**Product**
An electric FPV glider: a fixed-wing model aeroplane, thrown by hand and flown by its on-board video picture.

**Who needs it**
Video pilots and small mapping teams. They buy from model dealers, fly from rough fields, and do their own repairs with ordinary hobby parts.

**Targets**
- Wing span 1900 mm.
- Flying mass 2.2 kg with battery, radio and autopilot, before payload.
- Payload 0.5 kg, with a clear opening of at least 40 mm for a camera that looks straight down.
- No propeller or wing in the forward camera's picture.
- 25 minutes in the air at a mean draw of 120 W.
- One person launches it. Stall at 40 km/h or less with full payload.
- Pull-outs at 5 g with full payload; full control up to 80 km/h.
- Lands on grass. A wing tip that catches must not break the fuselage.
- Travels in a car: no piece over 1450 mm, wing off without tools.
- Stands in full sun all day.

**Must take**
- Battery: 14.8 V, 5 Ah, 145 × 50 × 35 mm, 550 g, XT60 plug.
- The customer's autopilot: 70 × 44 × 15 mm, 5 V, three-pin plugs at 2.54 mm pitch.
- The customer's radio receiver and video transmitter.

**Volume and cost**
- 3,000 a year.
- At most €110 ex works, without battery, radio, autopilot and video equipment.

**Shop and suppliers**
We have CNC lathes and mills, a laser cutter, wire and sheet-metal benches, a paint booth and an assembly hall. Suppliers cover plastics and foam moulding, castings, extrusions, composites, vacuum forming, rubber, circuit boards, springs, anodising and hobby electronics.

**Design reasoning**

Positions are in mm: y forward from the wing's leading edge, z up from the belly.

**1. What the throw, the pull-out and the grass ask**
- I size for 2.9 kg: an estimated 2.4 kg flying mass plus 0.5 kg payload.
- A 5 g pull-out then loads the wing with 2.9 × 9.81 × 5 = 142 N.
- The nose and belly take the landing.

**2. Keeping the propeller out of the picture**
- A nose propeller would turn in front of the camera and meet the grass first. Twin booms would leave room for one behind the pod, but need two booms and two sets of joints.
- I put the motor on a hump behind the wing, over a single boom. The 280 mm propeller clears the pod's tail by about 25 mm.
- The high thrust line pushes the nose down. Raising the motor's rear end by 5° lowers that line by 174 × tan 5° = 15 mm at the balance point.

**3. A wing that one person can throw**
- The chord is 252 mm over most of the span, which gives 45 dm². With a lift coefficient of 1.15, 2.9 kg stalls at √(2 × 28.4 / (1.225 × 0.452 × 1.15)) = 9.4 m/s, or 34 km/h. A 200 mm chord would stall at about 38 km/h and leave little for a weak throw.
- The section is close to Clark Y, with a flat underside that sits on a plain saddle.
- A glass-fibre pod with built-up wings could be lighter, but takes hours of handwork. At 3,000 a year and €110, moulded EPO bead foam wins.
- The foam is dense, about 150 g/l, to carry thin walls. The wing is therefore cored: 3.8 mm upper skin, 3.2 mm cover, 3.5 mm webs.

**4. A wing that lets go**
- The halves slide onto two carbon tubes, 10 × 8 and 6 × 4 mm. At 5 g each half lifts 71 N and relieves itself of about 16 N. The remaining 55 N acts some 0.39 m outside the bands, so the joint sees 21.5 N m. The tubes' second moments are 290 and 51 mm⁴, so the large one reaches 21,500 × 5 / 341 = 315 MPa.
- Screws would pass a tip strike into the pod. Four rubber bands stretch instead, and the wing's locating lugs have sloped flanks that ride out of the saddle.
- Less the wing's own 32 N, the pull-out asks the bands for 110 N. Some 80 N of that falls on their front ends. Aircraft practice asks 1.5 times the load, so each band must pull 1.5 × 80 / 4 = 30 N. A band 1.5 mm thick pulls an estimated 23 N, and four would hold only 92 N at the front. I take 2 mm: 23 × 2 / 1.5 = 30.7 N each, or 123 N at the front. The front ends pull straight down and the rear ones at 0.82 of that: 4 × 30.7 × 1.82 = 223 N in all. The wing must still let go in the tip-strike test.
- The bands turn round a 3 mm trailing edge, so a 2 mm plywood plate backs the foam there.

**5. A pod arranged by weight**
- The payload sits on the balance point, 75 mm behind the leading edge, so fitting it does not shift the balance. It looks out through a 44 mm port.
- The battery goes in the nose. It slides 20 mm, which moves the balance by 550 × 20 / 2400 = 4.6 mm.
- Walls are 4 mm, the belly 5 mm, and the nose ahead of the battery is solid.
- The camera stands in the nose under a plug held by a pair of magnets. One latched hatch opens the bay.

**6. A tail above the grass**
- A tailplane at boom height would sit 42 mm above belly level and catch grass. On top of the fin it clears it.
- With 6.1 dm² on an arm of about 810 mm, its volume coefficient is 6.1 × 8.1 / (45.2 × 2.38) = 0.46.
- The boom is a 20 × 19 mm carbon tube. A 0.3 kg tail at 5 g bends it with 8 N m over 146 mm³, or 55 MPa.
- A key in the pod and a fin rod through the boom set the tail square.

**7. Four surfaces, one type of servo**
- Every surface uses the same 9 g servo, horn and clevis. Three of the four pushrods are alike.
- The elevator needs most: 0.25 × 302 Pa × 0.021 m² × 0.044 m = 0.07 N m at 80 km/h and full throw. I count on half the servo's 0.2 N m stall torque. The linkage multiplies that by 1.27 at neutral and about 1.1 at its worse end, which leaves 0.11 N m.

**8. Driving the propeller from a plain shaft**
- The 850 rpm/V motor gives 60 / (2π × 850) × 45 A = 0.5 N m. An 11 × 6 inch propeller takes about 0.42 N m at 10,000 rpm and gives roughly 21 N of thrust.
- That thrust presses the rotor onto the motor's 685 ball bearing. An aluminium cross mount and a plywood firewall carry it into the pod.
- The motor has a plain 5 mm shaft, so a slit collet grips it. The M6 thread is left-hand, so that running torque tightens the nut.

**9. Power and leads**
- A power board measures current and feeds autopilot and video through separate fuses, so a video fault leaves the controls alive. Its two XT60 connectors are of opposite sex, so battery and speed controller cannot be swapped.
- The speed controller stands in the air from the left inlet. The air leaves past the motor and through a small outlet.
- Tail leads run inside the boom. Aileron leads unplug under the wing.

**Making it**
- Fifteen bead-foam mouldings in aluminium tools: 1.5° general draft, and 5° where the mould's halves shut on each other at an opening.
- Plywood frames and ribs: laser-cut, without tooling.
- Latch and collars: injection-moulded ASA, which stands sunlight. Horns and clevises: PA6. Propeller: PA6-GF30.
- Collet, drive washer and spinner nut: turned 6061-T6. Cross mount: laser-cut from the same alloy.
- Pushrods: bent stainless spring wire. Latch spring: coiled stainless wire.
- Power board: FR4, from the circuit-board supplier.
- Bought: carbon tubes and rods, servos, motor, speed controller, hinges, bands, connectors and fasteners.

**Putting it together**
1. Glue tray, motor frame, boom former and extension leads between the pod shells.
2. Close the fin halves round the boom, then fit servos, rudder, tailplane and elevator.
3. Slide on the collars and glue the boom into the pod.
4. Fit motor and propeller, then the equipment through the hatch.
5. Build the wing halves, join them, plug them in and band them down.
6. Strap in the battery, set the balance, and fit nose plug and hatch. The latch is glued in with the hatch shut, so that its bolt lines up with the keeper.

For service, the servos have plugs beside them, the motor unplugs under the wing, and the equipment on the tray comes out through the hatch.

**Check against the brief**
- Span: met, 1900 mm.
- Flying mass: missed. Foam 1.13 kg, battery 0.55 kg and the rest 0.73 kg make about 2.4 kg before leads and glue. A lighter foam grade is the first remedy to try: with 2.2 − 0.55 − 0.73 = 0.92 kg left for foam, leads and glue, it must stay well under 150 × 0.92 / 1.13 = 122 g/l, which may weaken the thin walls. Its beads must still fill the 3.2 mm cover, and the battery's short slide must still set the balance.
- Payload: there is a place for it, with straps, on the balance point; flight with 0.5 kg is to be tested.
- Downward opening: met, 44 mm.
- Forward picture: met for propeller and wing. The nose's own rim shows from about 18° below the lens axis.
- Endurance: to be tested. 74 Wh × 0.8 / 120 W gives 30 minutes.
- One-person launch and stall: to be tested, with the motor off until the propeller is past the hand; 34 km/h by calculation.
- 5 g: not shown. The bands hold 123 N at the front against 120 N, too close for an estimated pull and a mass without leads and glue; their pull must be measured, also warm, and more bands fitted if it falls short. The joiners' 315 × 1.5 = 473 MPa must be held against the tube maker's strength, then tested.
- Control at 80 km/h: to be tested; the torque suffices by calculation.
- Grass landing and tip strike: to be tested; the bands must still let the wing go.
- Transport: met. The longest piece is 1310 mm, and the wing comes off and parts in the middle by hand.
- Sun: ASA suits it; the foam, the nylon parts and the rubber bands are to be tested.
- Battery and autopilot: met, each has its place and its connection. Receiver and video transmitter: drawn as 42 × 24 × 12 and 30 × 20 × 8 mm; the brief gives no sizes, so the buyer is to confirm them.
- Repairs with hobby parts: met for servos, motor and propeller (9 g, 2820, 11 × 6 inch); foam, latch, collars, power board and the collet with its left-hand nut are our own, so their spares must be planned.
- Cost: not costed, so €110 isn't shown; suppliers' prices, tooling and our hours must be added up before release. Moulded foam, shared linkage parts and untooled plywood serve it.

Weak spots still open: the battery gives little trim, so the balance must be worked out from weighed parts. Bands this strong bed deep into the foam's upper rear corner, which needs a hard edge cap.

Another is a throw under power: the propeller would run close behind the throwing hand, and full power pushes the nose down and needs up elevator. So the pilot throws with the throttle shut and locked by a switch on the radio, and opens it only after the release, when the propeller is past the hand. The autopilot is in manual for the launch, and the radio mixes in up elevator with the power; how much is to be found in the launch tests. The instructions in the box must say all this.

**Not yet ready for release**
The model that follows doesn't have the lighter foam or the edge cap. Both hold up its release, and so do the costing, the balance and the tests of the bands, the joiners and the launch.

design.py (build123d, millimetres) builds the pieces and their assembly, and ends with product, the parts list, where each made piece names the folder of its shop programs. Its other words: bodies: what moves as one, the first standing still; joins: how the copies of a body hold; joints: a tree, each at 0 in the pose drawn; stops: copies that meet at the end of a range; loops: pins that close a linkage; springs: their two ends; cables: drawn only; order: each copy with the way it comes from, and how far; show: about six seconds of the product at work; yearly: how many are made in a year; spec: the ratings, loads, sizes and flows of such a product; drives: what moves each axis; tools: tool points with their payload; balances: it walks, flies, swims or balances. Part 1 of 3:

FILE: design.py
"""A moulded-foam FPV pusher glider with a carbon boom and T-tail.

+x runs along the right wing, +y toward the nose and z up. y = 0 is the wing's leading edge, z = 0 the belly.
The foam mouldings keep this datum as their origin. Paired pieces are drawn for the right side.
"""

import math
from bisect import bisect
from functools import cache
from itertools import accumulate

from build123d import *


FOAM_DRAFT = 1.5
SHUT_OFF = 5  # the lean of an opening's edges, where the mould's halves shut on each other
GLUE = 0.1  # room for glue round an inlaid piece
PLY = 3

# Wing
WING_Z = 211  # the flat underside
TRAILING_EDGE = 3  # thickness
# Clark Y: per cent of the chord, and height as a share of the thickness
UPPER_SKIN = [(100, 0), (90, 0.24), (80, 0.45), (70, 0.63), (60, 0.78), (50, 0.9), (40, 0.975), (30, 1), (20, 0.97), (15, 0.91), (10, 0.82), (5, 0.675), (2.5, 0.555), (1, 0.45), (0, 0.3)]
LOWER_SKIN = [(1, 0.18), (2.5, 0.125), (5, 0.08), (10, 0.035), (15, 0.013), (22, 0)]
RIB = 2
# x, leading edge, trailing edge, thickness, rise of the underside
WING_ROWS = [(RIB, 0, -252, 29, 0), (540, -1, -252, 29, 0), (784, -8, -245, 27, 0), (800, -11, -243, 26.5, 1), (816, -18, -241, 25, 3.5),
             (832, -28, -239, 23.5, 7), (932, -92, -231, 15, 34), (944, -101, -230, 12, 38), (950, -112, -229, 7, 42)]
STRIP_X, STRIP_Y, STRIP_L, STRIP_W, STRIP_H = 311, -108, 360, 2, 8
STRIP_Z = WING_Z + 27.5 - STRIP_H
WING_SKIN, COVER_T, WEB = 3.8, 3.2, 3.5  # upper skin, spar cover and the webs between the cells, as thin as the beads fill
CELL, CELL_DRAFT = 56, 1  # the widest cell
COVER_Z = WING_Z + COVER_T
COVER_EDGE = [(540, -9), (784, -15), (832, -36), (911, -88), (911, -209), (783, -221), (783, -184), (525, -184), (525, -226), (52, -226), (26, -204)]  # x, y
COVER_ROOT = (-196, -8)
JOINER_PLAY, JOINER_RAIL = 0.15, 5.35  # each joiner is guided by a rail of the cover
JOINERS = [(-75, 10, 8, 760), (-150, 6, 4, 500)]  # y, outside, bore, length
JOINER_RIB_X, JOINER_RIB = 371, (54, 21)  # a plywood rib takes the force at each end of the main joiner
# Bays between the wing's ribs, each with its spans between the spars. The foam stays solid under the straight bands and round joiner rib and servo
WING_CELLS = {(5.5, 61): [(-66, -11), (-143, -84), (-192, -157)], (68, 251): [(-66, -11.5), (-143, -84), (-223, -157)], (254.5, 367): [(-66, -12), (-106, -84)],
              (254.5, 384): [(-223, -109.5)], (385, 519): [(-106, -12)], (387.5, 522): [(-223, -109.5)], (522.5, 648): [(-106, -15)], (525.5, 574): [(-181, -142)],
              (577.5, 615): [(-181, -154)], (618.5, 780): [(-181, -109.5)], (651.5, 780): [(-106, -18)], (786, 826): [(-213, -37)], (829.5, 866): [(-209, -62)], (869.5, 907): [(-205, -89)]}
LEAD_Y, LEAD_GROOVE, LEAD_HOLE = -128, (10, 4), (16, 18, 9)  # both pass a servo's plug; hole: x, length, width
PLUG_NEST = (50, 16)  # beside the aileron's servo, where its lead plugs into the extension
SADDLE_OPENING = (-190, -34)
LUG_L, LUG_H, LUG_SLOPE = 30, 5, 50  # the flanks are flat enough to ride out of the saddle when a tip catches
AILERON_X, AILERON_Y, AILERON_Z = (531, 777), -194, WING_Z + 8
AILERON_HINGES = (556, 654, 752)
AILERON_HORN_X = 610
END_GAP = 1.5

# Pod. Rows: y, bottom, top, half width, height of the widest line, fullness below and above it
POD_ROWS = [(338, 63, 69, 2.5, 66, 2, 2), (336, 54, 78, 11, 66, 2, 2), (330, 43, 91, 21, 67, 2.1, 2), (318, 31, 106, 32, 68, 2.2, 2.1), (294, 18, 128, 45, 72, 2.4, 2.2),
            (260, 8, 150, 56, 77, 2.6, 2.3), (220, 2, 170, 63, 83, 2.8, 2.4), (150, 0, 197, 69, 92, 3, 2.5), (60, 0, 217, 70, 98, 3.1, 2.5),
            (0, 0, 224, 68, 100, 3.1, 2.4), (-100, 1, 244, 63, 98, 3, 2.5), (-190, 8, 240, 54, 88, 2.7, 2.5), (-230, 12, 220, 48, 78, 2.5, 2.4),
            (-260, 16, 176, 43, 66, 2.4, 2.1), (-285, 20, 114, 37, 54, 2.2, 2), (-305, 22, 80, 30, 46, 2.1, 2), (-322, 24, 64, 22, 43, 2, 2), (-334, 26.5, 57.5, 15.5, 42, 2, 2)]
MOTOR_Z, HUMP_END = 227, -278
HUMP_ROWS = [(-202, 200, 224, 3, 217, 2, 2), (-206, 188, 232, 12, 217, 2.2, 2), (-215, 174, 243, 24, 218, 2.4, 2), (-229, 158, 256, 35, 221, 2.5, 2),
             (-246, 150, 266, 42, 224, 2.4, 2), (-262, 164, 270, 44, 226, 2.2, 2), (HUMP_END, 185, 269, 42, MOTOR_Z, 2, 2)]
POD_WALL, BELLY_WALL, BAY_Y, HUMP_HOLLOW_Y = 4, 5, (-298, 312), (-274, -206)  # the bay and the hump's hollow follow the skin between these ends
ROOF_Z, SEAT_WALL, BULKHEAD, BOOM_SEAT = 201, 6, 7, (-274, 57)  # foam left under the saddle and the camera seat, behind the former, and round the boom (y, z)
NOSE_BED_Y, NOSE_ROOF = 262, (320, 96)  # solid foam lies under the battery's front and slopes down over it: the nose takes the blow of a landing
HUMP_INLET = (8, 241, 250)  # air for the motor: width, floor, roof
OUTLET_D, OUTLET_Z = 7, 144  # on the seam under the hump: it lets the bay's air out
HATCH_REAR, HATCH_CORNER, HATCH_FRONT = (38, 183), (236, 115), (264, 148)  # y, z of the seam
HATCH_HOLLOW, HATCH_SPINE, HATCH_DUCT = (HATCH_REAR[0] + POD_WALL, 232), (204, 38), 14  # y from and to; the spine that carries the tongue: y, width; the air duct's width in it
HATCH_LUG_X, HATCH_LUG_AT, HATCH_LUG, HATCH_LUG_SLOPE = 46, 26, (14, 28, 10), 25  # two tapered lugs centre its rear; their place is measured down the seam
SEAM = 0.4
PLUG_Y, PLUG_Z = 288, 108  # the camera seat in the nose
CAMERA_Y, CAMERA_Z, CAMERA_POST, CAMERA_LEAD = 263, 124, (18, 17), 6  # the camera looks ahead from a post on that seat
MAGNET, MAGNET_Y = (6, 3), 284
SCOOP_Y, SCOOP_W, SCOOP_ROOF = (232, 256), 8, 160
INLET_AT, INLET_SIZE = (238, 54), (24, 7)
GRIP_AT, GRIP_SIZE, GRIP_X = (128, 140), (76, 9), 59
TONGUE, TONGUE_OUT, LIP_Y = (30, 47), 15, 228  # the tongue hooks into the lip at the front of the opening
DOWEL_D, DOWEL_L, DOWEL_Y, DOWEL_Z = 6, 144, (-2, -240), 192
CHANNEL_X, CHANNEL_Y, CHANNEL_Z = 28, 12, (176, 204)  # under the saddle
FIREWALL_DEPTH, FIREWALL_D, FIREWALL_FOOT = 29, 70, -40  # its front face ahead of the hump's end; its foot from the motor's axis
THRUST_TILT = 5  # brings the thrust line nearer to the balance point
RING_D, WELL_D, NUT_ROOM = 78, 58, (58, 14)
TRAY_Z = 42
TRAY_EDGE = [(33, 296), (48, 254), (55, 216), (60, 150), (60, 30), (54, -100), (50, -134)]  # x, y
DECK_Z, DECK_Y, DECK_L, DOUBLER_SLOT = 185, (-54, -172), 38, (49, 14)  # two small decks lie in the doublers' slots, under the saddle's opening
TRAY_LEDGE = 3  # a rib round the tray's edge holds it in a groove this deep, between lips this thick
LEDGE_X, LEDGE_Y, LEDGE_Z = 54, (-114, 214), (89.5, 100.5)  # a rib along each wall carries the stiffener
FORMER_Y, FORMER_W, FORMER_Z = -202, 60, (24, 92)
STIFFENER_D, STIFFENER_X, STIFFENER_Z, STIFFENER_Y = 4, 56.5, 95, (-110, 210)
PAYLOAD_Y, PORT_D, WINDOW, WINDOW_Z = -75, 44, (50, 1), 5.5  # the payload lies on the balance point, over a glazed port in the belly

# Boom and tail
BOOM_D, BOOM_BORE, BOOM_Z, BOOM_Y = 20, 19, 42, (-872, FORMER_Y + 2)
BOOM_KEY = (3, 2)  # on the former, into a notch of the boom: it sets the tail level
FRONT_COLLAR, REAR_COLLAR = (10, 24, 31, 3, 3), (24, 23.5, 33, 6, 8)  # length, small and large diameter, length of the bore, length of the foam spigot
COLLAR_WALL = 1.5
FOOT_ROWS = [(-736, 25.5, 58.5, 16.5, BOOM_Z, 2, 2), (-752, 21, 64, 21, BOOM_Z, 2, 2), (-776, 19, 67, 23, BOOM_Z, 2, 2), (-830, 20, 66, 21, BOOM_Z, 2, 2),
             (-885, 22, 63, 17, BOOM_Z, 2, 2), (-916, 26, 59, 11, BOOM_Z, 2, 2), (-930, 33, 52, 4, BOOM_Z, 2, 2)]
# z, leading edge, trailing edge, half thickness
FIN_ROWS = [(44, -754, -968, 10.5), (68, -772, -968, 10.5), (82, -781, -968, 10.5), (102, -788, -968, 10.5), (274, -831, -966, 9)]
FIN_SKIN = [(90, 0.28), (75, 0.56), (55, 0.86), (33, 1), (18, 0.93), (8, 0.72), (2.5, 0.43)]  # per cent of the chord, share of the half thickness
RUDDER_Y, RUDDER_Z, RUDDER_HINGES, RUDDER_HORN_Z = -928, (64, 264), (90, 170, 240), 140
FIN_WALL = 3.2
FIN_CELLS = [[(-801, 125), (-835, 262), (-840, 262), (-840, 125)], [(-850, 145), (-850, 262), (-891, 262), (-891, 145)],
             [(-782, 64), (-794, 90), (-840, 90), (-840, 64)], [(-901, 34), (-901, 262), (-914, 262), (-914, 34)]]
FOOT_CELL = (-760, -834, 37, 34)  # round the boom, between its two glued lengths: from, to, diameters
FIN_ROD_D, FIN_ROD_BORE, FIN_ROD_Y, FIN_ROD_Z = 4, 2.5, (-845, -896), (28, 280)  # both enter the tailplane, and the front one passes through the boom
FIN_NEST, FIN_SOCKET_Y, FIN_SOCKET_Z = ((-886, -854), (64, 107)), {"rudder": -877, "elevator": -863}, 70  # the tail servos unplug on the fin's left side
# The tailplane's top is flat and its underside cambered, so that it presses down and trims the aircraft at cruise with the elevator level.
TAIL_TOP, TAIL_SEAT = 279, 267
TAIL_SKIN = [(100, 0), (90, 0.35), (80, 0.6), (70, 0.77), (60, 0.88), (50, 0.95), (40, 0.99), *UPPER_SKIN[7:]]
TAIL_ROWS = [(0, -827, -972, 10, 0), (204, -855, -972, 9, 0), (218, -859, -972, 9, 0), (229, -865, -972, 8.5, 0), (236, -874, -972, 8, 0), (240, -885, -971, 7, 0), (241, -894, -970, 6, 0)]
FAIRING_ROWS = [(-823, 272, 279, 7, 276, 2.5, 2.5), (-827, 266, 282, 14, 276, 3, 3), (-845, 264, 285, 17, 276, 3, 4), (-875, 264, 285.5, 17, 276, 3, 4),
                (-905, 264, 284.5, 14, 276, 3, 4), (-918, 265, 283, 11, 276, 3, 3.5), (-922, 269, 281, 7, 276, 3, 3)]
ELEVATOR_Y, ELEVATOR_Z, ELEVATOR_X, ELEVATOR_RAKE, ELEVATOR_SLIT = -928, TAIL_TOP - 4, 220, 26, 2.5
ELEVATOR_HINGES, ELEVATOR_HORN_X = (-180, -70, 70, 180), 45
TAIL_STRIP_Y, TAIL_STRIP_Z, TAIL_STRIP = -878, TAIL_TOP - 9, (400, 1.5, 5)

HINGE_W, HINGE_LEAF, HINGE_T, KNUCKLE_D, HINGE_PIN = 12, 10, 1, 2.4, 1
HINGE_GAP, HINGE_BEVEL = 1, 14
HINGE_SLOT, KNUCKLE_ROOM = (HINGE_W + 0.6, HINGE_T + 2 * GLUE), (1.6, 9)  # each leaf is glued into a slot on both faces; the knuckle lies in a notch: deep, high
SERVO_L, SERVO_W, SERVO_OFFSET = 23, 12, 5.5  # 9 g micro servo; the output stands off the case's middle
SERVO_BOTTOM, SERVO_LUG, SERVO_TOP, SERVO_CAP = -28.7, -12.7, -6.7, -2.7  # heights from the arm's middle plane
LUG_SPAN, LUG_PITCH, LUG_T, SPLINE_D = 32, 28, 2, 4.8
ARM_R, ARM_T = 12, 1.6
ROD_D, ROD_BEND, ROD_STEP, ROD_TIP, ROD_L, ROD_THREAD, ROD_PITCH = 2, 2.5, 3.5, 6.5, 60, 12, 0.4
CLEVIS_L, CLEVIS_FORK, CLEVIS_W, CLEVIS_H, CLEVIS_GAP, CLEVIS_THREAD, PIN_D = 20, 10, 5, 5, 2.2, 7, 2
PIN_HEAD, PIN_CLIP, PIN_PLAY = (3.6, 0.8), (1.5, 4, 0.4), 0.1  # head: diameter, height; clip: groove, diameter, thickness
HORN_BASE, HORN_T, HORN_HOLE, HORN_BOSS = (12, 17, 1.5), 1.8, (6, -11), (4.6, 6.5)  # hole: ahead of the screw, below the seat
HORN_GRIP, BACKPLATE, GATE_ROOM = 7, (8.4, 1.2), 0.5  # the seats of horn and backplate leave room for the stubs of their gates

# Propeller drive
PROP_D, PROP_PITCH, PROP_ANGLE = 280, 152, 20  # 11 x 6 inch
HUB_D, HUB_H, PROP_BORE, STUD_D = 18, 10, 6.1, 6  # the stud is M6 left-hand, so that the pusher's torque tightens its nut
# radius, chord, thickness, blade angle at the root, which is flatter than the helix
BLADE_ROWS = [(6, 12, 5.2, 20), (16, 14, 5, 32), (28, 18, 4.2, 38), (44, 24, 3.4, None), (62, 27, 2.8, None), (82, 26, 2.4, None), (102, 22, 2, None),
              (120, 16.5, 1.7, None), (133, 11, 1.4, None), (PROP_D / 2, 5, 1.1, None)]
BLADE_EDGE = 0.8
MOUNT_T, MOUNT_R, MOUNT_ARM, MOUNT_BORE = 3, 22, 9, 10
MOTOR_D, MOTOR_L, MOTOR_BASE, SHAFT_D, SHAFT_OUT = 35, 40, 5, 5, 15  # 2820 outrunner
MOTOR_HOLES = [(9.5, 0), (-9.5, 0), (0, 12.5), (0, -12.5)]  # the standard 19 x 25 pattern, M3
VENT_R, VENT = 12.5, (8, 4)  # in the motor's base; mount and firewall leave them open
STATOR_D, STATOR_Z, TEETH, MAGNETS = 28, (9, 29), 12, 14
COLLET_Z, COLLET_CONE, COLLET_SHANK, COLLET_L, COLLET_SLIT = MOTOR_L + 2, (9.6, 9), 8, 36, (0.8, 11)  # cone: diameter, length; slit: width, depth
DRIVER_D, DRIVER_L, DRIVER_SET = 16, 16, 1
SPINNER_D, SPINNER_L, SPINNER_THREAD, TOMMY_D, WASHER_T = 14, 20, 9, 2.5, 1.6
BAND_W, BAND_T, BAND_X, CROSS_BAND_X = 6, 1.33, 65, 58  # width and thickness as stretched
BAND_PLATE = (40, 68, 2)  # plywood under the trailing edge, where the bands turn down to the rear dowel: it keeps them from folding the thin foam
BAND_PLATE_Y, BAND_PLATE_Z = WING_ROWS[0][2] + BAND_PLATE[1] / 2, WING_Z - BAND_PLATE[2]  # it ends flush with that edge
PIP_X, PIP_HOLE, PIP = (-10, 10), 6, (5.8, 4.8, 1.8)  # two pips of the spar cover place it; pip: root, tip, height

# Hatch latch, about the underside of its top plate
LATCH_AT, LATCH_PLATE, LATCH_ROOM, LATCH_WALL, LATCH_TRAVEL = (0, 53, 218.5), (22, 28), (9, 25, 10), 1.5, 6
LATCH_COVE = LATCH_WALL / 2  # the radius of the housing's inside corners
BOLT_PLAY, BOLT_NOSE, KNOB = 0.25, (5, 6, 7.5), (5, 4, 4.5)
SPRING_D, SPRING_WIRE, SPRING_L, SPRING_FREE = 4, 0.4, 15.5, 20
KEEPER_W, KEEPER_Z, KEEPER_T, KEEPER_SLOT = (22, 14), (200, 207, 219.7), 2.5, 9  # foot and neck; foot, shoulders and top, which reaches the skin

# Equipment
BATTERY, BATTERY_Y = (50, 145, 35), 230
BATTERY_PAD, BATTERY_PAD_AT = (8, 120, 2), (20.5, 226)
PAYLOAD_PAD_AT, PAYLOAD_STRAP_Y, PAYLOAD_W = (28, -70), (PAYLOAD_Y + 38, PAYLOAD_Y - 38), 66
CAMERA, CAMERA_LENS = (14, 12, 14), (9, 7)
ESC, ESC_X, ESC_Y = (30, 70, 12), -31, 185  # on its edge beside the battery, with its heat sink in the air from the left inlet
PHASE_PITCH, PHASE_Z, PHASE_PIN, PHASE_SLEEVE, PHASE_SOCKET_L = 7, 4.5, (3.5, 8), (5.5, 12), 16  # bullet plugs: diameter, length
VIDEO, VIDEO_X, VIDEO_Y, VIDEO_AERIAL = (20, 30, 8), 42, 174, (16, 14, 68)  # aerial: diameter, height, stalk; it stands above the battery and the carbon
ROOT_SOCKET, ROOT_SOCKET_Y, ROOT_SOCKET_Z = (4.4, 10, 20), -84, 174  # the aileron leads unplug under the wing
BOARD, BOARD_HOLES, BOARD_X, BOARD_Y, SPACER = (62, 46, 1.6), (54, 38), 18, 119, (6, 5)
GPS = (38, 38, 9)
AUTOPILOT, AUTOPILOT_X, AUTOPILOT_Y, PAD_T = (44, 70, 15), 4, 57, 3
RECEIVER, RECEIVER_X, RECEIVER_Y, RECEIVER_AERIAL = (24, 42, 12), 42, 68, (2, 82)  # its quarter-wave aerial stands upright by the right wall
TIGHT = 0.02  # of a plug in its socket
STRAP_W, STRAP_T, PIN_PITCH, SERVO_PLUG = 20, 1.5, 2.54, (7.8, 2.5, 14)
ON_FLOOR = (Align.CENTER, Align.CENTER, Align.MIN)


def tan(degrees):
    return math.tan(math.radians(degrees))


def rectangle(u0, u1, v0, v1):
    return [(u0, v0), (u1, v0), (u1, v1), (u0, v1)]


def both_sides(edge):
    """A closed outline from its right half."""
    return [*edge, *((-u, v) for u, v in reversed(edge))]


def prism(plane, outline, depth, draft=0.0):
    """A polygon pushed along the plane's normal, or against it if depth is negative. Draft widens it on the way."""
    with BuildPart() as body:
        with BuildSketch(plane) as foot:
            Polygon(*(outline if sum(a[0] * b[1] - a[1] * b[0] for a, b in zip(outline, [*outline[1:], outline[0]])) > 0 else outline[::-1]), align=None)
        if draft:
            with BuildSketch(plane.offset(depth)):
                add(foot.sketch_local)
                offset(amount=abs(depth) * tan(draft), kind=Kind.INTERSECTION)
            loft(ruled=True)
        else:
            extrude(amount=depth)
    return body.part


def round_bar(start, end, d, end_d=None):
    """A cylinder or cone from point to point."""
    way = Vector(end) - Vector(start)
    at = Plane(start, z_dir=way)
    return Solid.make_cone(d / 2, end_d / 2, way.length, at) if end_d else Solid.make_cylinder(d / 2, way.length, at)


def oval(plane, size, depth):
    """A drafted slot with round ends, widening along the plane's normal."""
    grow = depth * tan(FOAM_DRAFT)
    with BuildPart() as body:
        with BuildSketch(plane.offset(depth)):
            SlotOverall(size[0] + 2 * grow, size[1] + 2 * grow)
        extrude(amount=-depth, taper=FOAM_DRAFT)
    return body.part


def turned(outline):
    """A body of revolution about Z from (radius, z) corners."""
    with BuildPart() as body:
        with BuildSketch(Plane.XZ):
            Polygon(*outline, align=None)
        revolve(axis=Axis.Z)
    return body.part


def evenly(rows, count):
    """Rows at even steps, on curves that pass through the given ones and never overshoot them."""
    steps = [math.hypot(b[0] - a[0], max(abs(v - u) for u, v in zip(a[1:4], b[1:4]))) for a, b in zip(rows, rows[1:])]
    rates = [[(v - u) / h for u, v in zip(a, b)] for a, b, h in zip(rows, rows[1:], steps)]
    slopes = [rates[0], *([2 * p * q / (p + q) if p * q > 0 else 0 for p, q in zip(a, b)] for a, b in zip(rates, rates[1:])), rates[-1]]
    out = []
    for i in range(count):
        s, k = i * sum(steps) / (count - 1), 0
        while k < len(steps) - 1 and s > steps[k]:
            s, k = s - steps[k], k + 1
        t, h = s / steps[k], steps[k]
        out.append([(1 + 2 * t) * (1 - t) ** 2 * a + t * (1 - t) ** 2 * h * p + t * t * (3 - 2 * t) * b + t * t * (t - 1) * h * q
                    for a, b, p, q in zip(rows[k], rows[k + 1], slopes[k], slopes[k + 1])])
    return out


def flank(y, bottom, top, half, widest, below, above, hand=1):
    """One side of a cross-section, from keel to crown. It leaves the centre seam at the draft angle."""
    fine, lean = [], tan(FOAM_DRAFT)
    for k in range(401):
        turn = math.pi * (k / 400 - 0.5)
        high, power = (top - widest, above) if turn > 0 else (bottom - widest, below)
        x = half * math.cos(turn) ** (2 / power) if 0 < k < 400 else 0
        fine.append(Vector(hand * x, y, widest + (high - math.copysign(lean * x, high)) * abs(math.sin(turn)) ** (2 / power)))
    run = [0, *accumulate((b - a).length for a, b in zip(fine, fine[1:]))]
    spots = [(bisect(run, s := run[-1] * k / 16) - 1, s) for k in range(1, 16)]
    points = [fine[0], *(fine[i] + (fine[i + 1] - fine[i]) * ((s - run[i]) / (run[i + 1] - run[i])) for i, s in spots), fine[-1]]
    ways = [Vector(way * hand, 0, lean).normalized() * (run[-1] / 16) for way in (1, -1)]
    return Edge.make_spline(points, ways, parameters=list(range(17)), scale=False)


def streamlined(rows, count, whole=False):
    """A smooth body along Y through its rows: the right half, or both."""
    sections = []
    for row in evenly(rows, count):
        right = flank(*row)
        sections.append(Wire([right, flank(*row, hand=-1) if whole else Edge.make_line(right @ 1, right @ 0)]))
    body = Solid.make_loft(sections)
    if whole:
        return body
    seam, *others = body.faces().sort_by(Axis.X)
    return Solid(Shell([Face(seam.outer_wire()), *others]))


def skin_points(row, skin):
    """(y, height over the flat side) of a flat-sided aerofoil."""
    _, front, rear, thick, rise = row
    return [(front + (rear - front) * c / 100, rise + thick * h + TRAILING_EDGE * (c / 100) ** 3 * (skin is not LOWER_SKIN)) for c, h in skin]


def aerofoil(row, z, hand=1, back=UPPER_SKIN, up=1):
    """The section with its flat side at z. back: its cambered side, which lies above (up 1) or below."""
    points = [Vector(hand * row[0], y, z + up * h) for y, h in skin_points(row, back) + skin_points(row, LOWER_SKIN)]
    shares = [(c / 100, 0.12 * h) for c, h in back + LOWER_SKIN]
    heel = Vector(hand * row[0], row[2], z + up * row[4])
    skin = Edge.make_spline(points, parameters=[0, *accumulate(math.dist(a, b) for a, b in zip(shares, shares[1:]))])
    return Wire([skin, Edge.make_line(points[-1], heel), Edge.make_line(heel, points[0])])


def side_view(x):
    """The plane for outlines in (y, z)."""
    return Plane.YZ.offset(x)


def plan_view(z):
    return Plane.XY.offset(z)


class Linkage:
    """Servo, pushrod and horn of one control surface.

    hinge: on the hinge axis at the horn; X along the axis, Y forward, the horn toward -Z.
    seat: from the axis to the horn's base; screw: from the axis back to the horn's screw.
    output: the servo's axis at its arm; hand: the way it points along X; lie: the way of the case's long side.
    """

    def __init__(self, hinge, seat, screw, output, hand=1, lie=None):
        self.hinge, self.seat, self.screw, self.hand = hinge, seat, screw, hand
        self.axis = hinge.x_dir * hand
        self.horn = Plane(hinge.from_local_coords((0, -screw, -seat)), hinge.x_dir, hinge.z_dir)
        self.pin = self.horn.from_local_coords((0, *HORN_HOLE))
        self.lie = Vector(lie).normalized() if lie else hinge.y_dir
        arm_way = self.lie.cross(hinge.x_dir)
        if isinstance(output, tuple):
            self.output = Vector(output)
        else:  # only its height is given: the short pushrod sets it fore and aft
            drop = output - ARM_R + seat - HORN_HOLE[1]
            self.output = hinge.from_local_coords((-hand * ROD_STEP, HORN_HOLE[0] - screw + math.sqrt(ROD_L**2 - drop**2), output))
        self.eye = self.output + arm_way * ARM_R
        self.reach = (self.pin - self.eye).dot(self.axis)
        run = self.pin - self.eye - self.axis * self.reach
        self.length, self.way = run.length, run.normalized()
        self.case = Plane(self.output, self.lie, self.axis)
        self.arm = Plane(self.output, arm_way, self.axis)
        self.rod = Plane(self.eye, self.way, self.axis)
        self.clevis = Plane(self.pin, self.way, self.axis)


RUDDER_AXIS = Plane((0, RUDDER_Y, RUDDER_HORN_Z), (0, 0, 1), (-1, 0, 0))
ELEVATOR_SERVO = (23.5, -826, 112)
LINKS = {
    "right aileron": Linkage(Plane((AILERON_HORN_X, AILERON_Y, AILERON_Z)), 5, 11, WING_Z + SERVO_W / 2 - AILERON_Z),
    "left aileron": Linkage(Plane((-AILERON_HORN_X, AILERON_Y, AILERON_Z)), 5, 11, WING_Z + SERVO_W / 2 - AILERON_Z, hand=-1),
    "rudder": Linkage(RUDDER_AXIS, 3.5, 11, -SERVO_W / 2),
    "elevator": Linkage(Plane((ELEVATOR_HORN_X, ELEVATOR_Y, ELEVATOR_Z)), 3, 15, ELEVATOR_SERVO, lie=(0, 3, -4)),
}


def hinge_bevel(axis, length, side):
    """All that lies behind (side -1) or ahead of (side 1) the V-faced edge on the other side of a hinge line."""
    edge, lean = -side * HINGE_GAP / 2, -side * 30 * tan(HINGE_BEVEL)
    outline = [(edge, 0), (edge + lean, 30), (side * 70, 30), (side * 70, -30), (edge + lean, -30)]
    return prism(Plane(axis.from_local_coords((length[0], 0, 0)), axis.y_dir, axis.x_dir), outline, length[1] - length[0])


def hinge_slots(axis, places, side, out=0.0):
    """Slots for the hinge leaves ahead of (side 1) or behind the hinge line, with room for the knuckles. out: how far they run on across that line."""
    (w, t), (deep, high), end = (size / 2 for size in HINGE_SLOT), KNUCKLE_ROOM, HINGE_LEAF + 0.3
    edge = [(t, end), (t + 0.08, deep), (high / 2, deep), (high / 2, -out)]
    outline = [(side * y, z) for z, y in both_sides(edge)]
    return [prism(Plane(axis.from_local_coords((x - w, 0, 0)), axis.y_dir, axis.x_dir), outline, 2 * w) for x in places]


def horn_pockets(link):
    """The seat for a horn's base with the hole for its boss, and the recess for its backplate."""
    w, l = HORN_BASE[0] / 2 + 0.3, HORN_BASE[1] / 2 + 0.3
    at = lambda z: link.horn.from_local_coords((0, 0, z))
    return ([prism(link.horn, rectangle(-w, w, -l - GATE_ROOM, l + 4), -8, FOAM_DRAFT), round_bar(at(-1), at(HORN_GRIP + 1), HORN_BOSS[0] + 0.6, HORN_BOSS[0] + 0.2)],
            [round_bar(at(HORN_GRIP), at(HORN_GRIP + 8), BACKPLATE[0] + 2 * GATE_ROOM, BACKPLATE[0] + 2 * GATE_ROOM + 0.6)])


def servo_pocket(link, depth):
    """The nest of a servo that lies on its side, with room for its lugs and its arm."""
    front, rear, lug = SERVO_OFFSET + SERVO_L / 2 + 0.2, SERVO_OFFSET - SERVO_L / 2 - 0.2, (LUG_SPAN - SERVO_L) / 2
    low, high = SERVO_LUG - 0.6, SERVO_LUG + LUG_T + 0.6
    outline = [(SERVO_BOTTOM - 0.2, rear), (low, rear), (low, rear - lug), (5, rear - lug), (5, front),
               (high, front), (high, front + lug), (low, front + lug), (low, front), (SERVO_BOTTOM - 0.2, front)]
    return prism(Plane(link.output, link.hinge.x_dir, link.hinge.z_dir).offset(SERVO_W / 2), outline, -depth, FOAM_DRAFT)


def mirrored(shape):
    with BuildPart() as left:
        add(shape.mirror(Plane.YZ))
    return left.part


# ---------------------------------------------------------------- Wing

AILERON_AXIS = Plane((0, AILERON_Y, AILERON_Z))


@cache
def wing_skin():
    return Solid.make_loft([aerofoil(row, WING_Z) for row in WING_ROWS], ruled=True)


def motor_notch():
    """The wing's centre is cut away round the motor hump."""
    edge = [(half + 0.8, y + 0.8) for y, _, _, half, *_ in HUMP_ROWS[:5]]
    with BuildPart() as notch:
        for z, grow in ((WING_Z - 2, 0), (WING_Z + 22, 0.6)):
            with BuildSketch(plan_view(z)):
                with BuildLine():
                    curve = Spline([(0, HUMP_ROWS[0][0] + 1.5 + grow), *((x + grow, y + grow) for x, y in edge[1:]), (45 + grow, -262)])
                    Polyline(curve @ 1, (-2, -262), (-2, (curve @ 0).Y), curve @ 0)
                make_face()
        loft(ruled=True)
    return notch.part


def joiner_height(d):
    return COVER_Z + JOINER_RAIL + d / 2 + JOINER_PLAY


def joiner_channel(y, d, _, length):
    """A round-topped channel from the root, which the spar cover closes."""
    r, z = d / 2 + JOINER_PLAY, joiner_height(d)
    with BuildPart() as channel:
        with BuildSketch(side_view(-2)):
            with BuildLine():
                arc = ThreePointArc((y - r, z), (y, z + r), (y + r, z))
                Polyline(arc @ 1, (y + r + 0.15, COVER_Z - 1), (y - r - 0.15, COVER_Z - 1), arc @ 0)
            make_face()
        extrude(amount=length / 2 + 2.5)
    return channel.part


@cache
def cover_plan(grow, x):
    """All that lies within the spar cover's outline and under its inner face, which follows the underside."""
    with BuildSketch() as plan:
        Polygon(*[(x, COVER_ROOT[1]), *COVER_EDGE, (x, COVER_ROOT[0])][::-1], align=None)
        offset(amount=grow + 0.01, kind=Kind.INTERSECTION)
    outline = [(v.X, v.Y) for v in (edge @ 0 for edge in plan.sketch.face().outer_wire().order_edges())]
    inner = Solid.make_loft([aerofoil(row, COVER_Z) for row in [(-10, *WING_ROWS[0][1:]), *WING_ROWS[1:]]], ruled=True)
    return (prism(plan_view(WING_Z - 2), outline, 40, -FOAM_DRAFT) - inner).solids().sort_by(Axis.Z)[0]


def cells_of(x0, x1, y0, y1):
    """A span's outlines. Webs part it so that each cell is narrow one way."""
    count = 1 if x1 - x0 <= CELL else math.ceil((y1 - y0 + WEB) / (CELL + WEB))
    pitch = (y1 - y0 + WEB) / count
    return [rectangle(x0, x1, y0 + k * pitch, y0 + (k + 1) * pitch - WEB) for k in range(count)]


SERVO_FOOT_X = LINKS["right aileron"].output.X + SERVO_BOTTOM


def servo_nests():
    plug = rectangle(SERVO_FOOT_X - PLUG_NEST[0], SERVO_FOOT_X + 2, LEAD_Y - PLUG_NEST[1] / 2 - 2, LEAD_Y + PLUG_NEST[1] / 2 - 2)
    return [servo_pocket(LINKS["right aileron"], SERVO_W + 2), prism(plan_view(COVER_Z + LEAD_GROOVE[1]), plug, -LEAD_GROOVE[1] - COVER_T - 1.5, FOAM_DRAFT)]


@cache
def wing_pockets():
    """All that is moulded into a panel from below"""
    with BuildPart() as cells:
        for bay, spans in WING_CELLS.items():
            for span in spans:
                for outline in cells_of(*bay, *span):
                    add(prism(plan_view(COVER_Z - 1), outline, 45, -CELL_DRAFT))
        inner = [(x, front - WING_SKIN / 2, rear + WING_SKIN / 2, *rest) for x, front, rear, *rest in WING_ROWS]
        add(Solid.make_loft([aerofoil(row, WING_Z - WING_SKIN) for row in inner], ruled=True), mode=Mode.INTERSECT)
        w = STRIP_W / 2 + WEB  # the web under the strip widens into its bed
        add(prism(plan_view(STRIP_Z - WEB), rectangle(STRIP_X - WEB, STRIP_X + STRIP_L + WEB, STRIP_Y - w, STRIP_Y + w), 2 * STRIP_H, CELL_DRAFT), mode=Mode.SUBTRACT)
    lead = rectangle(LEAD_HOLE[0], SERVO_FOOT_X - PLUG_NEST[0] + 2, LEAD_Y - LEAD_GROOVE[0] / 2, LEAD_Y + LEAD_GROOVE[0] / 2)
    y, (l, h) = JOINERS[0][0], JOINER_RIB
    rib = rectangle(JOINER_RIB_X - GLUE, JOINER_RIB_X + PLY + GLUE, y - l / 2 - GLUE, y + l / 2 + GLUE)
    return [cover_plan(GLUE, -2), cells.part, *(joiner_channel(*joiner) for joiner in JOINERS), prism(plan_view(COVER_Z + LEAD_GROOVE[1]), lead, -LEAD_GROOVE[1] - 1, FOAM_DRAFT),
            prism(plan_view(COVER_Z + h), rib, -h - 1, 0.5), *servo_nests()]


@cache
def make_right_wing_panel():
    with BuildPart() as panel:
        add(wing_skin())
        add(motor_notch(), mode=Mode.SUBTRACT)
        add(hinge_bevel(AILERON_AXIS, (AILERON_X[0] - END_GAP, AILERON_X[1] + END_GAP), -1), mode=Mode.SUBTRACT)
        slot = rectangle(STRIP_X - GLUE, STRIP_X + STRIP_L + GLUE, STRIP_Y - STRIP_W / 2 - GLUE, STRIP_Y + STRIP_W / 2 + GLUE)
        add(prism(plan_view(STRIP_Z), slot, STRIP_H + 4, FOAM_DRAFT), mode=Mode.SUBTRACT)
        for pocket in wing_pockets() + hinge_slots(AILERON_AXIS, AILERON_HINGES, 1):
            add(pocket, mode=Mode.SUBTRACT)
    return panel.part


def make_left_wing_panel():
    return mirrored(make_right_wing_panel())


def surface_pockets(link, axis, hinges):
    """What a control surface has for its horn and its hinges."""
    below, above = horn_pockets(link)
    return below + above + hinge_slots(axis, hinges, -1)


@cache
def make_right_aileron():
    with BuildPart() as aileron:
        add(wing_skin())
        add(prism(plan_view(WING_Z - 1), rectangle(*AILERON_X, -260, AILERON_Y + 5), 22, -FOAM_DRAFT), mode=Mode.INTERSECT)
        add(hinge_bevel(AILERON_AXIS, (AILERON_X[0] - 5, AILERON_X[1] + 5), 1), mode=Mode.SUBTRACT)
        for pocket in surface_pockets(LINKS["right aileron"], AILERON_AXIS, AILERON_HINGES):
            add(pocket, mode=Mode.SUBTRACT)
    return aileron.part


def make_left_aileron():
    return mirrored(make_right_aileron())


def cover_windows():
    return [*servo_nests(), oval(Plane((LEAD_HOLE[0], LEAD_Y, COVER_Z + 1), (1, 0, 0), (0, 0, -1)), LEAD_HOLE[1:], COVER_T + 2)]


@cache
def make_right_spar_cover():
    with BuildPart() as cover:
        add(wing_skin())
        add(cover_plan(0, RIB + 0.3), mode=Mode.INTERSECT)
        for y, d, _, length in JOINERS:
            r = d / 2 + JOINER_PLAY
            add(prism(plan_view(COVER_Z), rectangle(RIB + 0.6, min(length / 2, JOINER_RIB_X - 0.5), y - r, y + r), JOINER_RAIL, -FOAM_DRAFT))
        # Lugs drop into the saddle's opening: they centre the wing and keep its halves together.
        root = tan(LUG_SLOPE)  # they begin 1 inside the cover
        for y in (SADDLE_OPENING[0], SADDLE_OPENING[1] - LUG_L):
            add(prism(plan_view(WING_Z + 1), rectangle(RIB + 0.6, CHANNEL_X - PLY - 0.5 + root, y + 0.5 - root, y + LUG_L - 0.5 + root), -LUG_H - 1, -LUG_SLOPE))
        for x in PIP_X:
            add(round_bar((BAND_X + x, BAND_PLATE_Y, WING_Z), (BAND_X + x, BAND_PLATE_Y, WING_Z - PIP[2]), *PIP[:2]))
        for window in cover_windows():
            add(window, mode=Mode.SUBTRACT)
    return cover.part


def make_left_spar_cover():
    return mirrored(make_right_spar_cover())


# ---------------------------------------------------------------- Pod

SEAM_WAY = Vector(0, *(b - a for a, b in zip(HATCH_REAR, HATCH_CORNER))).normalized()
SEAM_PLANE = Plane((0, *HATCH_CORNER), (1, 0, 0), Vector(1, 0, 0).cross(SEAM_WAY))  # Y runs down the hatch's seam
TONGUE_PLANE = Plane(SEAM_PLANE.from_local_coords((0, TONGUE_OUT - TONGUE[1] / 2, -PLY + 1)), SEAM_PLANE.x_dir, SEAM_PLANE.z_dir)
HATCH_PEAK = tuple(a + 2 * (b - a) for a, b in zip(HATCH_CORNER, HATCH_FRONT))
HATCH_OUTLINE = [(HATCH_REAR[0], 240), HATCH_REAR, HATCH_CORNER, HATCH_PEAK, (HATCH_PEAK[0], 240)]
PLUG_BACK = 252
PLUG_WAY = Vector(0, *(b - a for a, b in zip(HATCH_CORNER, HATCH_FRONT))).normalized()  # the nose plug draws out along the hatch's front seam
PLUG_OUTLINE = [(PLUG_BACK, 160), (PLUG_BACK, PLUG_Z), (PLUG_Y, PLUG_Z), (PLUG_Y + (160 - PLUG_Z) * PLUG_WAY.Y / PLUG_WAY.Z, 160)]


@cache
def pod_skin(whole=False):
    return streamlined(POD_ROWS, 64, whole)


def side_cut(outline, draft=0.5):
    """A cut across the right shell that opens outward."""
    return prism(side_view(-1), outline, 72, draft)


def spigot(collar, y, way):
    """The right half of the foam cone that a boom collar caps."""
    length, small, large, _, reach = collar
    mouth = large - 2 * COLLAR_WALL - GLUE
    return round_bar((0, y, BOOM_Z), (0, y + way * reach, BOOM_Z), mouth, mouth - (large - small) * reach / length).split(Plane.YZ)


@cache
def pod_outside():
    """The right half as it is seen: skin, saddle, hump, hatch opening, camera seat and side details."""
    with BuildPart() as pod:
        add(pod_skin())
        add(side_cut([(0.4, 260), (0.4, WING_Z + 6), (-6, WING_Z + 2), (-20, WING_Z + 0.3), (-50, WING_Z + 0.3), (-270, WING_Z + 0.3), (-270, 260)]), mode=Mode.SUBTRACT)
        add(streamlined(HUMP_ROWS, 16))
        add(spigot(FRONT_COLLAR, POD_ROWS[-1][0], -1))
        add(side_cut(HATCH_OUTLINE), mode=Mode.SUBTRACT)
        add(side_cut(PLUG_OUTLINE), mode=Mode.SUBTRACT)
        w, l = (size / 2 for size in CAMERA_POST)
        add(prism(Plane.YZ, rectangle(CAMERA_Y + 1.5 - l, CAMERA_Y + 1.5 + l, PLUG_Z - 2, CAMERA_Z), w, -0.5))
        add(oval(Plane((GRIP_X, *GRIP_AT), SEAM_WAY, (1, 0, 0)), GRIP_SIZE, 15), mode=Mode.SUBTRACT)
        add(oval(Plane((20, *INLET_AT), (0, 1, 0), (1, 0, 0)), INLET_SIZE, 45), mode=Mode.SUBTRACT)
        for y in DOWEL_Y:
            add(round_bar((CHANNEL_X - 2, y, DOWEL_Z), (70, y, DOWEL_Z), DOWEL_D + GLUE, DOWEL_D + 1), mode=Mode.SUBTRACT)
    return pod.part


def firewall_outline(grow=0.0):
    r, half = FIREWALL_D / 2 + grow, CHANNEL_X + grow
    shoulder = -math.sqrt(r * r - half * half)
    with BuildSketch() as outline:
        with BuildLine():
            arc = ThreePointArc((half, shoulder), (0, r), (-half, shoulder))
            Polyline(arc @ 1, (-half, FIREWALL_FOOT - grow), (half, FIREWALL_FOOT - grow), arc @ 0)
        make_face()
    return outline.sketch


MOTOR_WAY = Vector(0, -1, tan(THRUST_TILT)).normalized()
FIREWALL_PLANE = Plane(Vector(0, HUMP_END, MOTOR_Z) - MOTOR_WAY * FIREWALL_DEPTH, (1, 0, 0), MOTOR_WAY)  # its front face


def on_firewall(z, behind=0.0):
    """(y, z) of the firewall's front face at that height."""
    return FIREWALL_PLANE.origin.Y + (z - FIREWALL_PLANE.origin.Z) * tan(THRUST_TILT) - behind, z


def hatch_lug_plane(x):
    return Plane(Vector(x, *HATCH_REAR) + SEAM_WAY * HATCH_LUG_AT, SEAM_PLANE.x_dir, SEAM_PLANE.z_dir)


def inner_rows(outer, count, rear, front):
    """A body's rows between two stations, set in by the pod's wall"""
    rows = evenly(outer, count)
    inset = lambda wall, a, b, k: wall * math.hypot(1, (b[k] - a[k]) / (b[0] - a[0]))
    return [(y, bottom + inset(BELLY_WALL, a, b, 1), top - inset(POD_WALL, a, b, 2), half - inset(POD_WALL, a, b, 3), *rest)
            for a, (y, bottom, top, half, *rest), b in zip(rows, rows[1:], rows[2:]) if rear < y < front]


def tray_ledge():
    """The rib along the right wall that takes the tray's groove"""
    length = (TRAY_EDGE[-1][1] + TRAY_LEDGE, TRAY_EDGE[0][1] - TRAY_LEDGE)
    with BuildPart() as ledge:
        add(prism(side_view(20), rectangle(*length, TRAY_Z - TRAY_LEDGE + 0.5, TRAY_Z + PLY + TRAY_LEDGE - 0.5), 55, FOAM_DRAFT))
        add(prism(Plane.XY, both_sides([(x - TRAY_LEDGE, y) for x, y in TRAY_EDGE]), 2 * TRAY_Z), mode=Mode.SUBTRACT)
    return ledge.part


def hollow_half(rows, count):
    """The room that the rows enclose in the right shell. It reaches past the seam"""
    return streamlined([(*row[:3], row[3] + 1, *row[4:]) for row in rows], count).moved(Location((-1, 0, 0)))


def stays(outline, draft=FOAM_DRAFT):
    """Foam that stays in the right shell, from the seam to the wall"""
    return prism(side_view(-2), outline, 75, draft)


def hump_hollow():
    """It lies over the doublers, and leaves a rib round the firewall"""
    floor, rib = CHANNEL_Z[1] - 2, (-POD_WALL, PLY + POD_WALL)
    with BuildPart() as room:
        add(hollow_half(inner_rows(HUMP_ROWS, 24, *HUMP_HOLLOW_Y), 14))
        add(stays([(-300, 100), (-190, 100), (-190, floor), on_firewall(floor, rib[0]), on_firewall(280, rib[0]), on_firewall(280, rib[1]), on_firewall(floor, rib[1]), (-300, floor)]), mode=Mode.SUBTRACT)
    return room.part


def bay():
    """The right half of the bay, less the foam that stays in it"""
    l, pad, floor = HATCH_LUG[1] / 2 + 4, WINDOW[0] / 2 + 3, CHANNEL_Z[0] - POD_WALL - 1
    with BuildPart() as room:
        add(hollow_half(inner_rows(POD_ROWS, 64, *BAY_Y), 52))
        for foam in (stays([(POD_WALL + 1, 260), (POD_WALL + 1, ROOF_Z), (FORMER_Y, ROOF_Z), (FORMER_Y, floor), (-320, floor), (-320, 260)]),
                     stays(rectangle(HATCH_REAR[0] - KEEPER_T - 2 * POD_WALL, HATCH_REAR[0] + 1, KEEPER_Z[0] - POD_WALL, 260), SHUT_OFF),
                     stays([(LIP_Y, PLUG_Z - SEAT_WALL), NOSE_ROOF, (NOSE_ROOF[0], 180), (LIP_Y, 180)], SHUT_OFF),
                     stays(rectangle(NOSE_BED_Y, NOSE_ROOF[0], 0, TRAY_Z - 1.5)),
                     stays(rectangle(FORMER_Y - BULKHEAD, FORMER_Y - 0.5, 0, FORMER_Z[1] + 4)),
                     stays(rectangle(-320, BOOM_SEAT[0], 0, BOOM_SEAT[1])),
                     stays(rectangle(PAYLOAD_Y - pad, PAYLOAD_Y + pad, -5, WINDOW_Z + 2)),
                     prism(side_view(LEDGE_X), rectangle(*LEDGE_Y, *LEDGE_Z), 20, FOAM_DRAFT),
                     tray_ledge(),
                     prism(Plane(hatch_lug_plane(HATCH_LUG_X).origin, SEAM_WAY, (1, 0, 0)), rectangle(-l, l, -6, 30), 22, SHUT_OFF),
                     round_bar((CHANNEL_X, DOWEL_Y[0], DOWEL_Z), (70, DOWEL_Y[0], DOWEL_Z), 20, 22),
                     oval(Plane((GRIP_X - POD_WALL, *GRIP_AT), SEAM_WAY, (1, 0, 0)), [size + 2 * POD_WALL for size in GRIP_SIZE], 14)):
            add(foam, mode=Mode.SUBTRACT)
    return room.part


def pod_bores():
    """The round openings on the seam, from the inside out: motor well, air outlet, boom socket, belly port, camera lead and magnet"""
    upright = lambda y, z0, z1, d: ((0, y, z0), (0, y, z1), d)
    return [(FIREWALL_PLANE.offset(-NUT_ROOM[1]).origin, FIREWALL_PLANE.offset(FIREWALL_DEPTH + 5).origin, WELL_D),
            ((0, FIREWALL_PLANE.origin.Y, OUTLET_Z), (0, HUMP_END, OUTLET_Z), OUTLET_D),
            ((0, FORMER_Y - 1, BOOM_Z), (0, POD_ROWS[-1][0] - FRONT_COLLAR[0], BOOM_Z), BOOM_D + GLUE),
            upright(PAYLOAD_Y, WINDOW_Z + 1, -2, PORT_D),
            upright(CAMERA_Y, NOSE_ROOF[1] - 2, CAMERA_Z + 1, CAMERA_LEAD),
            upright(MAGNET_Y, PLUG_Z - MAGNET[1], PLUG_Z + 1, MAGNET[0] + GLUE)]

@cache
def pod_room():
    """All that is moulded into a shell from its seam: bay, channels, slots and sockets"""
    inward = lambda x, outline, draft=FOAM_DRAFT: prism(side_view(x), outline, -x - 1, draft)
    low, high, face = CHANNEL_Z[0] - GLUE, CHANNEL_Z[1] + GLUE, HATCH_REAR[0] - 0.3 - KEEPER_T
    with BuildPart() as room:
        add(bay())
        add(hump_hollow())
        add(inward(CHANNEL_X, [on_firewall(low, 1), (CHANNEL_Y + GLUE, low), (CHANNEL_Y + GLUE, high), on_firewall(high, 1)]))
        add(inward(CHANNEL_X - PLY, rectangle(*SADDLE_OPENING, ROOF_Z + 2, WING_Z + 4), SHUT_OFF))
        extrude(FIREWALL_PLANE.offset(-GLUE) * firewall_outline(GLUE), PLY + GLUE, dir=MOTOR_WAY)
        add(inward(HUMP_INLET[0] / 2, rectangle(FIREWALL_PLANE.origin.Y + NUT_ROOM[1] - 4, HUMP_ROWS[0][0], *HUMP_INLET[1:]), SHUT_OFF))
        add(prism(plan_view(TRAY_Z), both_sides([(x + 0.2, y + math.copysign(0.2, y)) for x, y in TRAY_EDGE]), PLY + 2 * GLUE))
        add(inward(FORMER_W / 2 + GLUE, rectangle(FORMER_Y - PLY, FORMER_Y + 1, FORMER_Z[0] - GLUE, FORMER_Z[1] + GLUE), 0))
        for bore in pod_bores():
            add(round_bar(*bore))
        add(round_bar((0, PAYLOAD_Y, WINDOW_Z), (0, PAYLOAD_Y, WINDOW_Z + 8), WINDOW[0] + 4 * GLUE))
        r = STIFFENER_D / 2 + GLUE
        add(inward(STIFFENER_X + STIFFENER_D / 2, rectangle(STIFFENER_Y[0] - 0.5, STIFFENER_Y[1] + 0.5, STIFFENER_Z - r, STIFFENER_Z + r), 0.5))
        for width, top in zip(KEEPER_W, (KEEPER_Z[1] + GLUE, KEEPER_Z[2] - 2)):  # the keeper is glued against a square back; the floor falls away under its gate
            add(inward(width / 2 + GLUE, rectangle(face - 1, HATCH_REAR[0] + 4, KEEPER_Z[0], top), SHUT_OFF).split(Plane.ZX.offset(face)))
        add(inward(KEEPER_W[1] / 2 + GLUE, rectangle(face, HATCH_REAR[0] + 4, KEEPER_Z[2] - 2, KEEPER_Z[2] + 3), SHUT_OFF))
        add(inward(KEEPER_SLOT / 2, rectangle(face - 3, HATCH_REAR[0], LATCH_AT[2] - LATCH_ROOM[2] - 1, LATCH_AT[2] - LATCH_ROOM[2] + BOLT_NOSE[2] + 0.5)))
        slot = [TONGUE_PLANE.from_local_coords((0, *corner)) for corner in rectangle(-TONGUE[1] / 2, TONGUE[1] / 2 + 4, -0.5, PLY + 0.2)]
        add(inward(TONGUE[0] / 2 + 0.3, [(p.Y, p.Z) for p in slot], SHUT_OFF))
    return room.part


@cache
def make_right_pod_shell():
    with BuildPart() as shell:
        add(pod_outside())
        add(pod_room(), mode=Mode.SUBTRACT)
    return shell.part


def make_left_pod_shell():
    return mirrored(make_right_pod_shell())


def across(outline, inset):
    """An outline of the side view through the whole pod, made smaller by inset."""
    with BuildPart() as body:
        with BuildSketch(Plane.YZ):
            Polygon(*outline, align=None)
            offset(amount=-inset, kind=Kind.INTERSECTION)
        extrude(amount=75, both=True)
    return body.part


@cache
def hatch_hollows():
    w, l = TONGUE[0] / 2 + GLUE, TONGUE[1] / 2 + GLUE
    (rear, front), (spine_y, spine_w), low = HATCH_HOLLOW, HATCH_SPINE, HATCH_CORNER[1] - 5
    # The duct leads the scoop's air into the bay. Its front leans more where it opens into the scoop.
    duct = lambda overlap, draft: prism(plan_view(SCOOP_ROOF), rectangle(-HATCH_DUCT / 2, HATCH_DUCT / 2, spine_y - 4, SCOOP_Y[0] + overlap), -50, draft)
    nest, inner = LATCH_PLATE[0] / 2 + 2, HATCH_LUG_X - HATCH_LUG[0]
    with BuildPart() as hollow:
        add(streamlined(inner_rows(POD_ROWS, 64, rear - 15, front + 15), 18, whole=True))
        add(prism(plan_view(low), rectangle(-80, 80, rear - 1.5, front), 110, -FOAM_DRAFT), mode=Mode.INTERSECT)
        add(prism(plan_view(low - 1), rectangle(-spine_w / 2, spine_w / 2, spine_y, front + 5), 80, FOAM_DRAFT), mode=Mode.SUBTRACT)
        add(prism(plan_view(LATCH_AT[2] - LATCH_ROOM[2] - POD_WALL), rectangle(-nest, nest, HATCH_REAR[0], LATCH_AT[1] + LATCH_PLATE[1] / 2 + 5), 20, FOAM_DRAFT), mode=Mode.SUBTRACT)
        for hand in (1, -1):  # the foam over the lugs
            add(prism(plan_view(155), rectangle(hand * (inner - 1), hand * 70, HATCH_REAR[0], HATCH_REAR[0] + HATCH_LUG_AT + HATCH_LUG[1] / 2), 60, FOAM_DRAFT), mode=Mode.SUBTRACT)
    return [hollow.part, duct(2, FOAM_DRAFT) & duct(1.5, SHUT_OFF), prism(TONGUE_PLANE.offset(PLY), rectangle(-w, w, -l, l), -6)]


@cache
def make_hatch():
    with BuildPart() as hatch:
        add(pod_skin(True))
        add(across(HATCH_OUTLINE, 0), mode=Mode.INTERSECT)
        for hollow in hatch_hollows():
            add(hollow, mode=Mode.SUBTRACT)
        w, l, h = HATCH_LUG
        for hand in (1, -1):
            add(prism(hatch_lug_plane(hand * (HATCH_LUG_X - w / 2)), rectangle(-w / 2, w / 2, -l / 2, l / 2), -h, -HATCH_LUG_SLOPE))
        # The cooling scoop: a ramp sunk into the crown
        add(prism(Plane((0, SCOOP_Y[1], 151), (1, 0, 0), (0, 0.2, 1)), [(-SCOOP_W / 4, 0), (SCOOP_W / 4, 0), (SCOOP_W / 2, SCOOP_Y[0] - SCOOP_Y[1]), (-SCOOP_W / 2, SCOOP_Y[0] - SCOOP_Y[1])], 16, 14), mode=Mode.SUBTRACT)
        # The latch's nest
        x, y, z = LATCH_AT
        w, l = LATCH_ROOM[0] / 2 + LATCH_WALL + LATCH_COVE - 0.2, LATCH_ROOM[1] / 2 + LATCH_WALL + 0.2
        add(prism(plan_view(z - LATCH_ROOM[2]), rectangle(-w, w, y - l - 4, y + l), LATCH_ROOM[2] + 5, FOAM_DRAFT), mode=Mode.SUBTRACT)
        add(prism(plan_view(z), rectangle(-LATCH_PLATE[0] / 2 - 0.2, LATCH_PLATE[0] / 2 + 0.2, y - l - 4, y + l), 6, FOAM_DRAFT), mode=Mode.SUBTRACT)
    return hatch.part


def plug_hollows():
    w, front = CAMERA_POST[0] / 2 + 0.3, CAMERA_Y + CAMERA[1] / 2 + CAMERA_LENS[1] + 1
    outline = [(PLUG_BACK - 4, PLUG_Z - 1), (front + 1, PLUG_Z - 1), (front, CAMERA_Z + CAMERA[2] - 2), (front - 7, CAMERA_Z + CAMERA[2] + 1), (PLUG_BACK - 1, CAMERA_Z + CAMERA[2] + 1)]
    top = w - CAMERA[2] * tan(SHUT_OFF)
    return [prism(side_view(-2 * w), outline, 4 * w) & prism(plan_view(CAMERA_Z + CAMERA[2] + 2), rectangle(-top, top, PLUG_BACK - 5, PLUG_Y), -35, SHUT_OFF),
            round_bar((0, MAGNET_Y, PLUG_Z - 1), (0, MAGNET_Y, PLUG_Z + MAGNET[1]), MAGNET[0] + GLUE)]


@cache
def make_nose_plug():
    """The camera's cap: a magnet holds it, and it is drawn off for video flight."""
    with BuildPart() as plug:
        add(pod_skin(True))
        add(across(PLUG_OUTLINE, 0), mode=Mode.INTERSECT)
        add(across(HATCH_OUTLINE, -SEAM), mode=Mode.SUBTRACT)
        for hollow in plug_hollows():
            add(hollow, mode=Mode.SUBTRACT)
    return plug.part


# ---------------------------------------------------------------- Tail

ELEVATOR_AXIS = Plane((0, ELEVATOR_Y, ELEVATOR_Z))
RUDDER_PLACES = [z - RUDDER_HORN_Z for z in RUDDER_HINGES]


def fin_section(z, front, rear, half, whole):
    shares = [(100, TRAILING_EDGE / 2 / half), *FIN_SKIN, (0, 0)]
    steps = [0, *accumulate(math.hypot((a[0] - b[0]) / 100, 0.07 * (a[1] - b[1])) for a, b in zip([(100, 0.12), *shares[1:]], shares[1:]))]
    sides = [Edge.make_spline([Vector(hand * half * h, front + (rear - front) * c / 100, z) for c, h in shares], parameters=steps) for hand in (1, -1)]
    heel = sides[1] @ 0 if whole else Vector(0, rear, z)
    return Wire([sides[0], sides[1] if whole else Edge.make_line((0, front, z), heel), Edge.make_line(heel, sides[0] @ 0)])


@cache
def fin_skin(whole=False):
    return Solid.make_loft([fin_section(*row, whole) for row in FIN_ROWS], ruled=True)


@cache
def fin_blank():
    """The right half of fin and foot, with the spigot for the collar."""
    with BuildPart() as fin:
        add(fin_skin())
        add(hinge_bevel(RUDDER_AXIS, (-110, 140), -1), mode=Mode.SUBTRACT)
        add(side_cut([(RUDDER_Y + 16, 40), (RUDDER_Y + 16, 52), (RUDDER_Y + 2, RUDDER_Z[0] - 2), (RUDDER_Y - 9, RUDDER_Z[0] - 2), (RUDDER_Y - 9, 40)]), mode=Mode.SUBTRACT)
        add(side_cut(rectangle(-980, -800, TAIL_SEAT, TAIL_SEAT + 12)), mode=Mode.SUBTRACT)
        add(streamlined(FOOT_ROWS, 16))
        add(spigot(REAR_COLLAR, FOOT_ROWS[0][0], 1))
    return fin.part


def elevator_servo_pocket(floor, span, depth):
    case = LINKS["elevator"].case
    return prism(case.offset(floor), rectangle(SERVO_OFFSET - span / 2 - 0.2, SERVO_OFFSET + span / 2 + 0.2, -SERVO_W / 2 - 0.2, SERVO_W / 2 + 0.2), depth, FOAM_DRAFT)


def fin_ducts():
    """For the leads: from the boom's end up to the sockets' nest, and from there to the servos"""
    foot, elevator, (rear, _), (low, _) = LINKS["rudder"].output.Z + SERVO_BOTTOM, LINKS["elevator"].output, *FIN_NEST
    return [prism(side_view(6), [(rear, 34), (BOOM_Y[0] + 2, 34), (BOOM_Y[0] + 2, 57), (BOOM_Y[0] + 13, 57), (BOOM_Y[0] + 13, low + 2), (rear, low + 2)], -7, SHUT_OFF),
            prism(side_view(5.5), rectangle(rear, elevator.Y - 2, foot - 9, foot + 1), -6.5, SHUT_OFF)]


@cache
def fin_room():
    """Boom socket, lead ducts, cells, rod grooves and hinge slots, alike in both halves"""
    with BuildPart() as room:
        add(round_bar((0, BOOM_Y[0], BOOM_Z), (0, FOOT_ROWS[0][0] + REAR_COLLAR[0], BOOM_Z), BOOM_D + GLUE))
        add(round_bar((0, FOOT_CELL[0], BOOM_Z), (0, FOOT_CELL[1], BOOM_Z), *FOOT_CELL[2:]))
        add(fin_ducts())
        for cell in FIN_CELLS:
            add(fin_skin().moved(Location((-FIN_WALL, 0, 0))) & prism(side_view(-1), cell, 12, -FOAM_DRAFT))
        for y in FIN_ROD_Y:
            add(round_bar((0, y, FIN_ROD_Z[0]), (0, y, FIN_ROD_Z[1]), FIN_ROD_D + GLUE))
        add(hinge_slots(RUDDER_AXIS, RUDDER_PLACES, 1, 2))
    return room.part


@cache
def right_fin_outside():
    with BuildPart() as fin:
        add(fin_blank())
        add(servo_pocket(LINKS["rudder"], SERVO_W + 4), mode=Mode.SUBTRACT)
        add(elevator_servo_pocket(SERVO_BOTTOM, SERVO_L, 26), mode=Mode.SUBTRACT)
        add(elevator_servo_pocket(SERVO_LUG, LUG_SPAN, 10), mode=Mode.SUBTRACT)
    return fin.part


def make_right_fin_half():
    with BuildPart() as half:
        add(right_fin_outside())
        add(fin_room(), mode=Mode.SUBTRACT)
    return half.part


def left_fin_room():
    with BuildPart() as room:
        add(fin_room().mirror(Plane.YZ))
        add(elevator_servo_pocket(SERVO_BOTTOM, SERVO_L, 9))
    return room.part


@cache
def left_fin_outside():
    with BuildPart() as fin:
        add(fin_blank().mirror(Plane.YZ))
        add(prism(side_view(1), rectangle(*FIN_NEST[0], *FIN_NEST[1]), -20, FOAM_DRAFT), mode=Mode.SUBTRACT)
    return fin.part


def make_left_fin_half():
    with BuildPart() as half:
        add(left_fin_outside())
        add(left_fin_room(), mode=Mode.SUBTRACT)
    return half.part
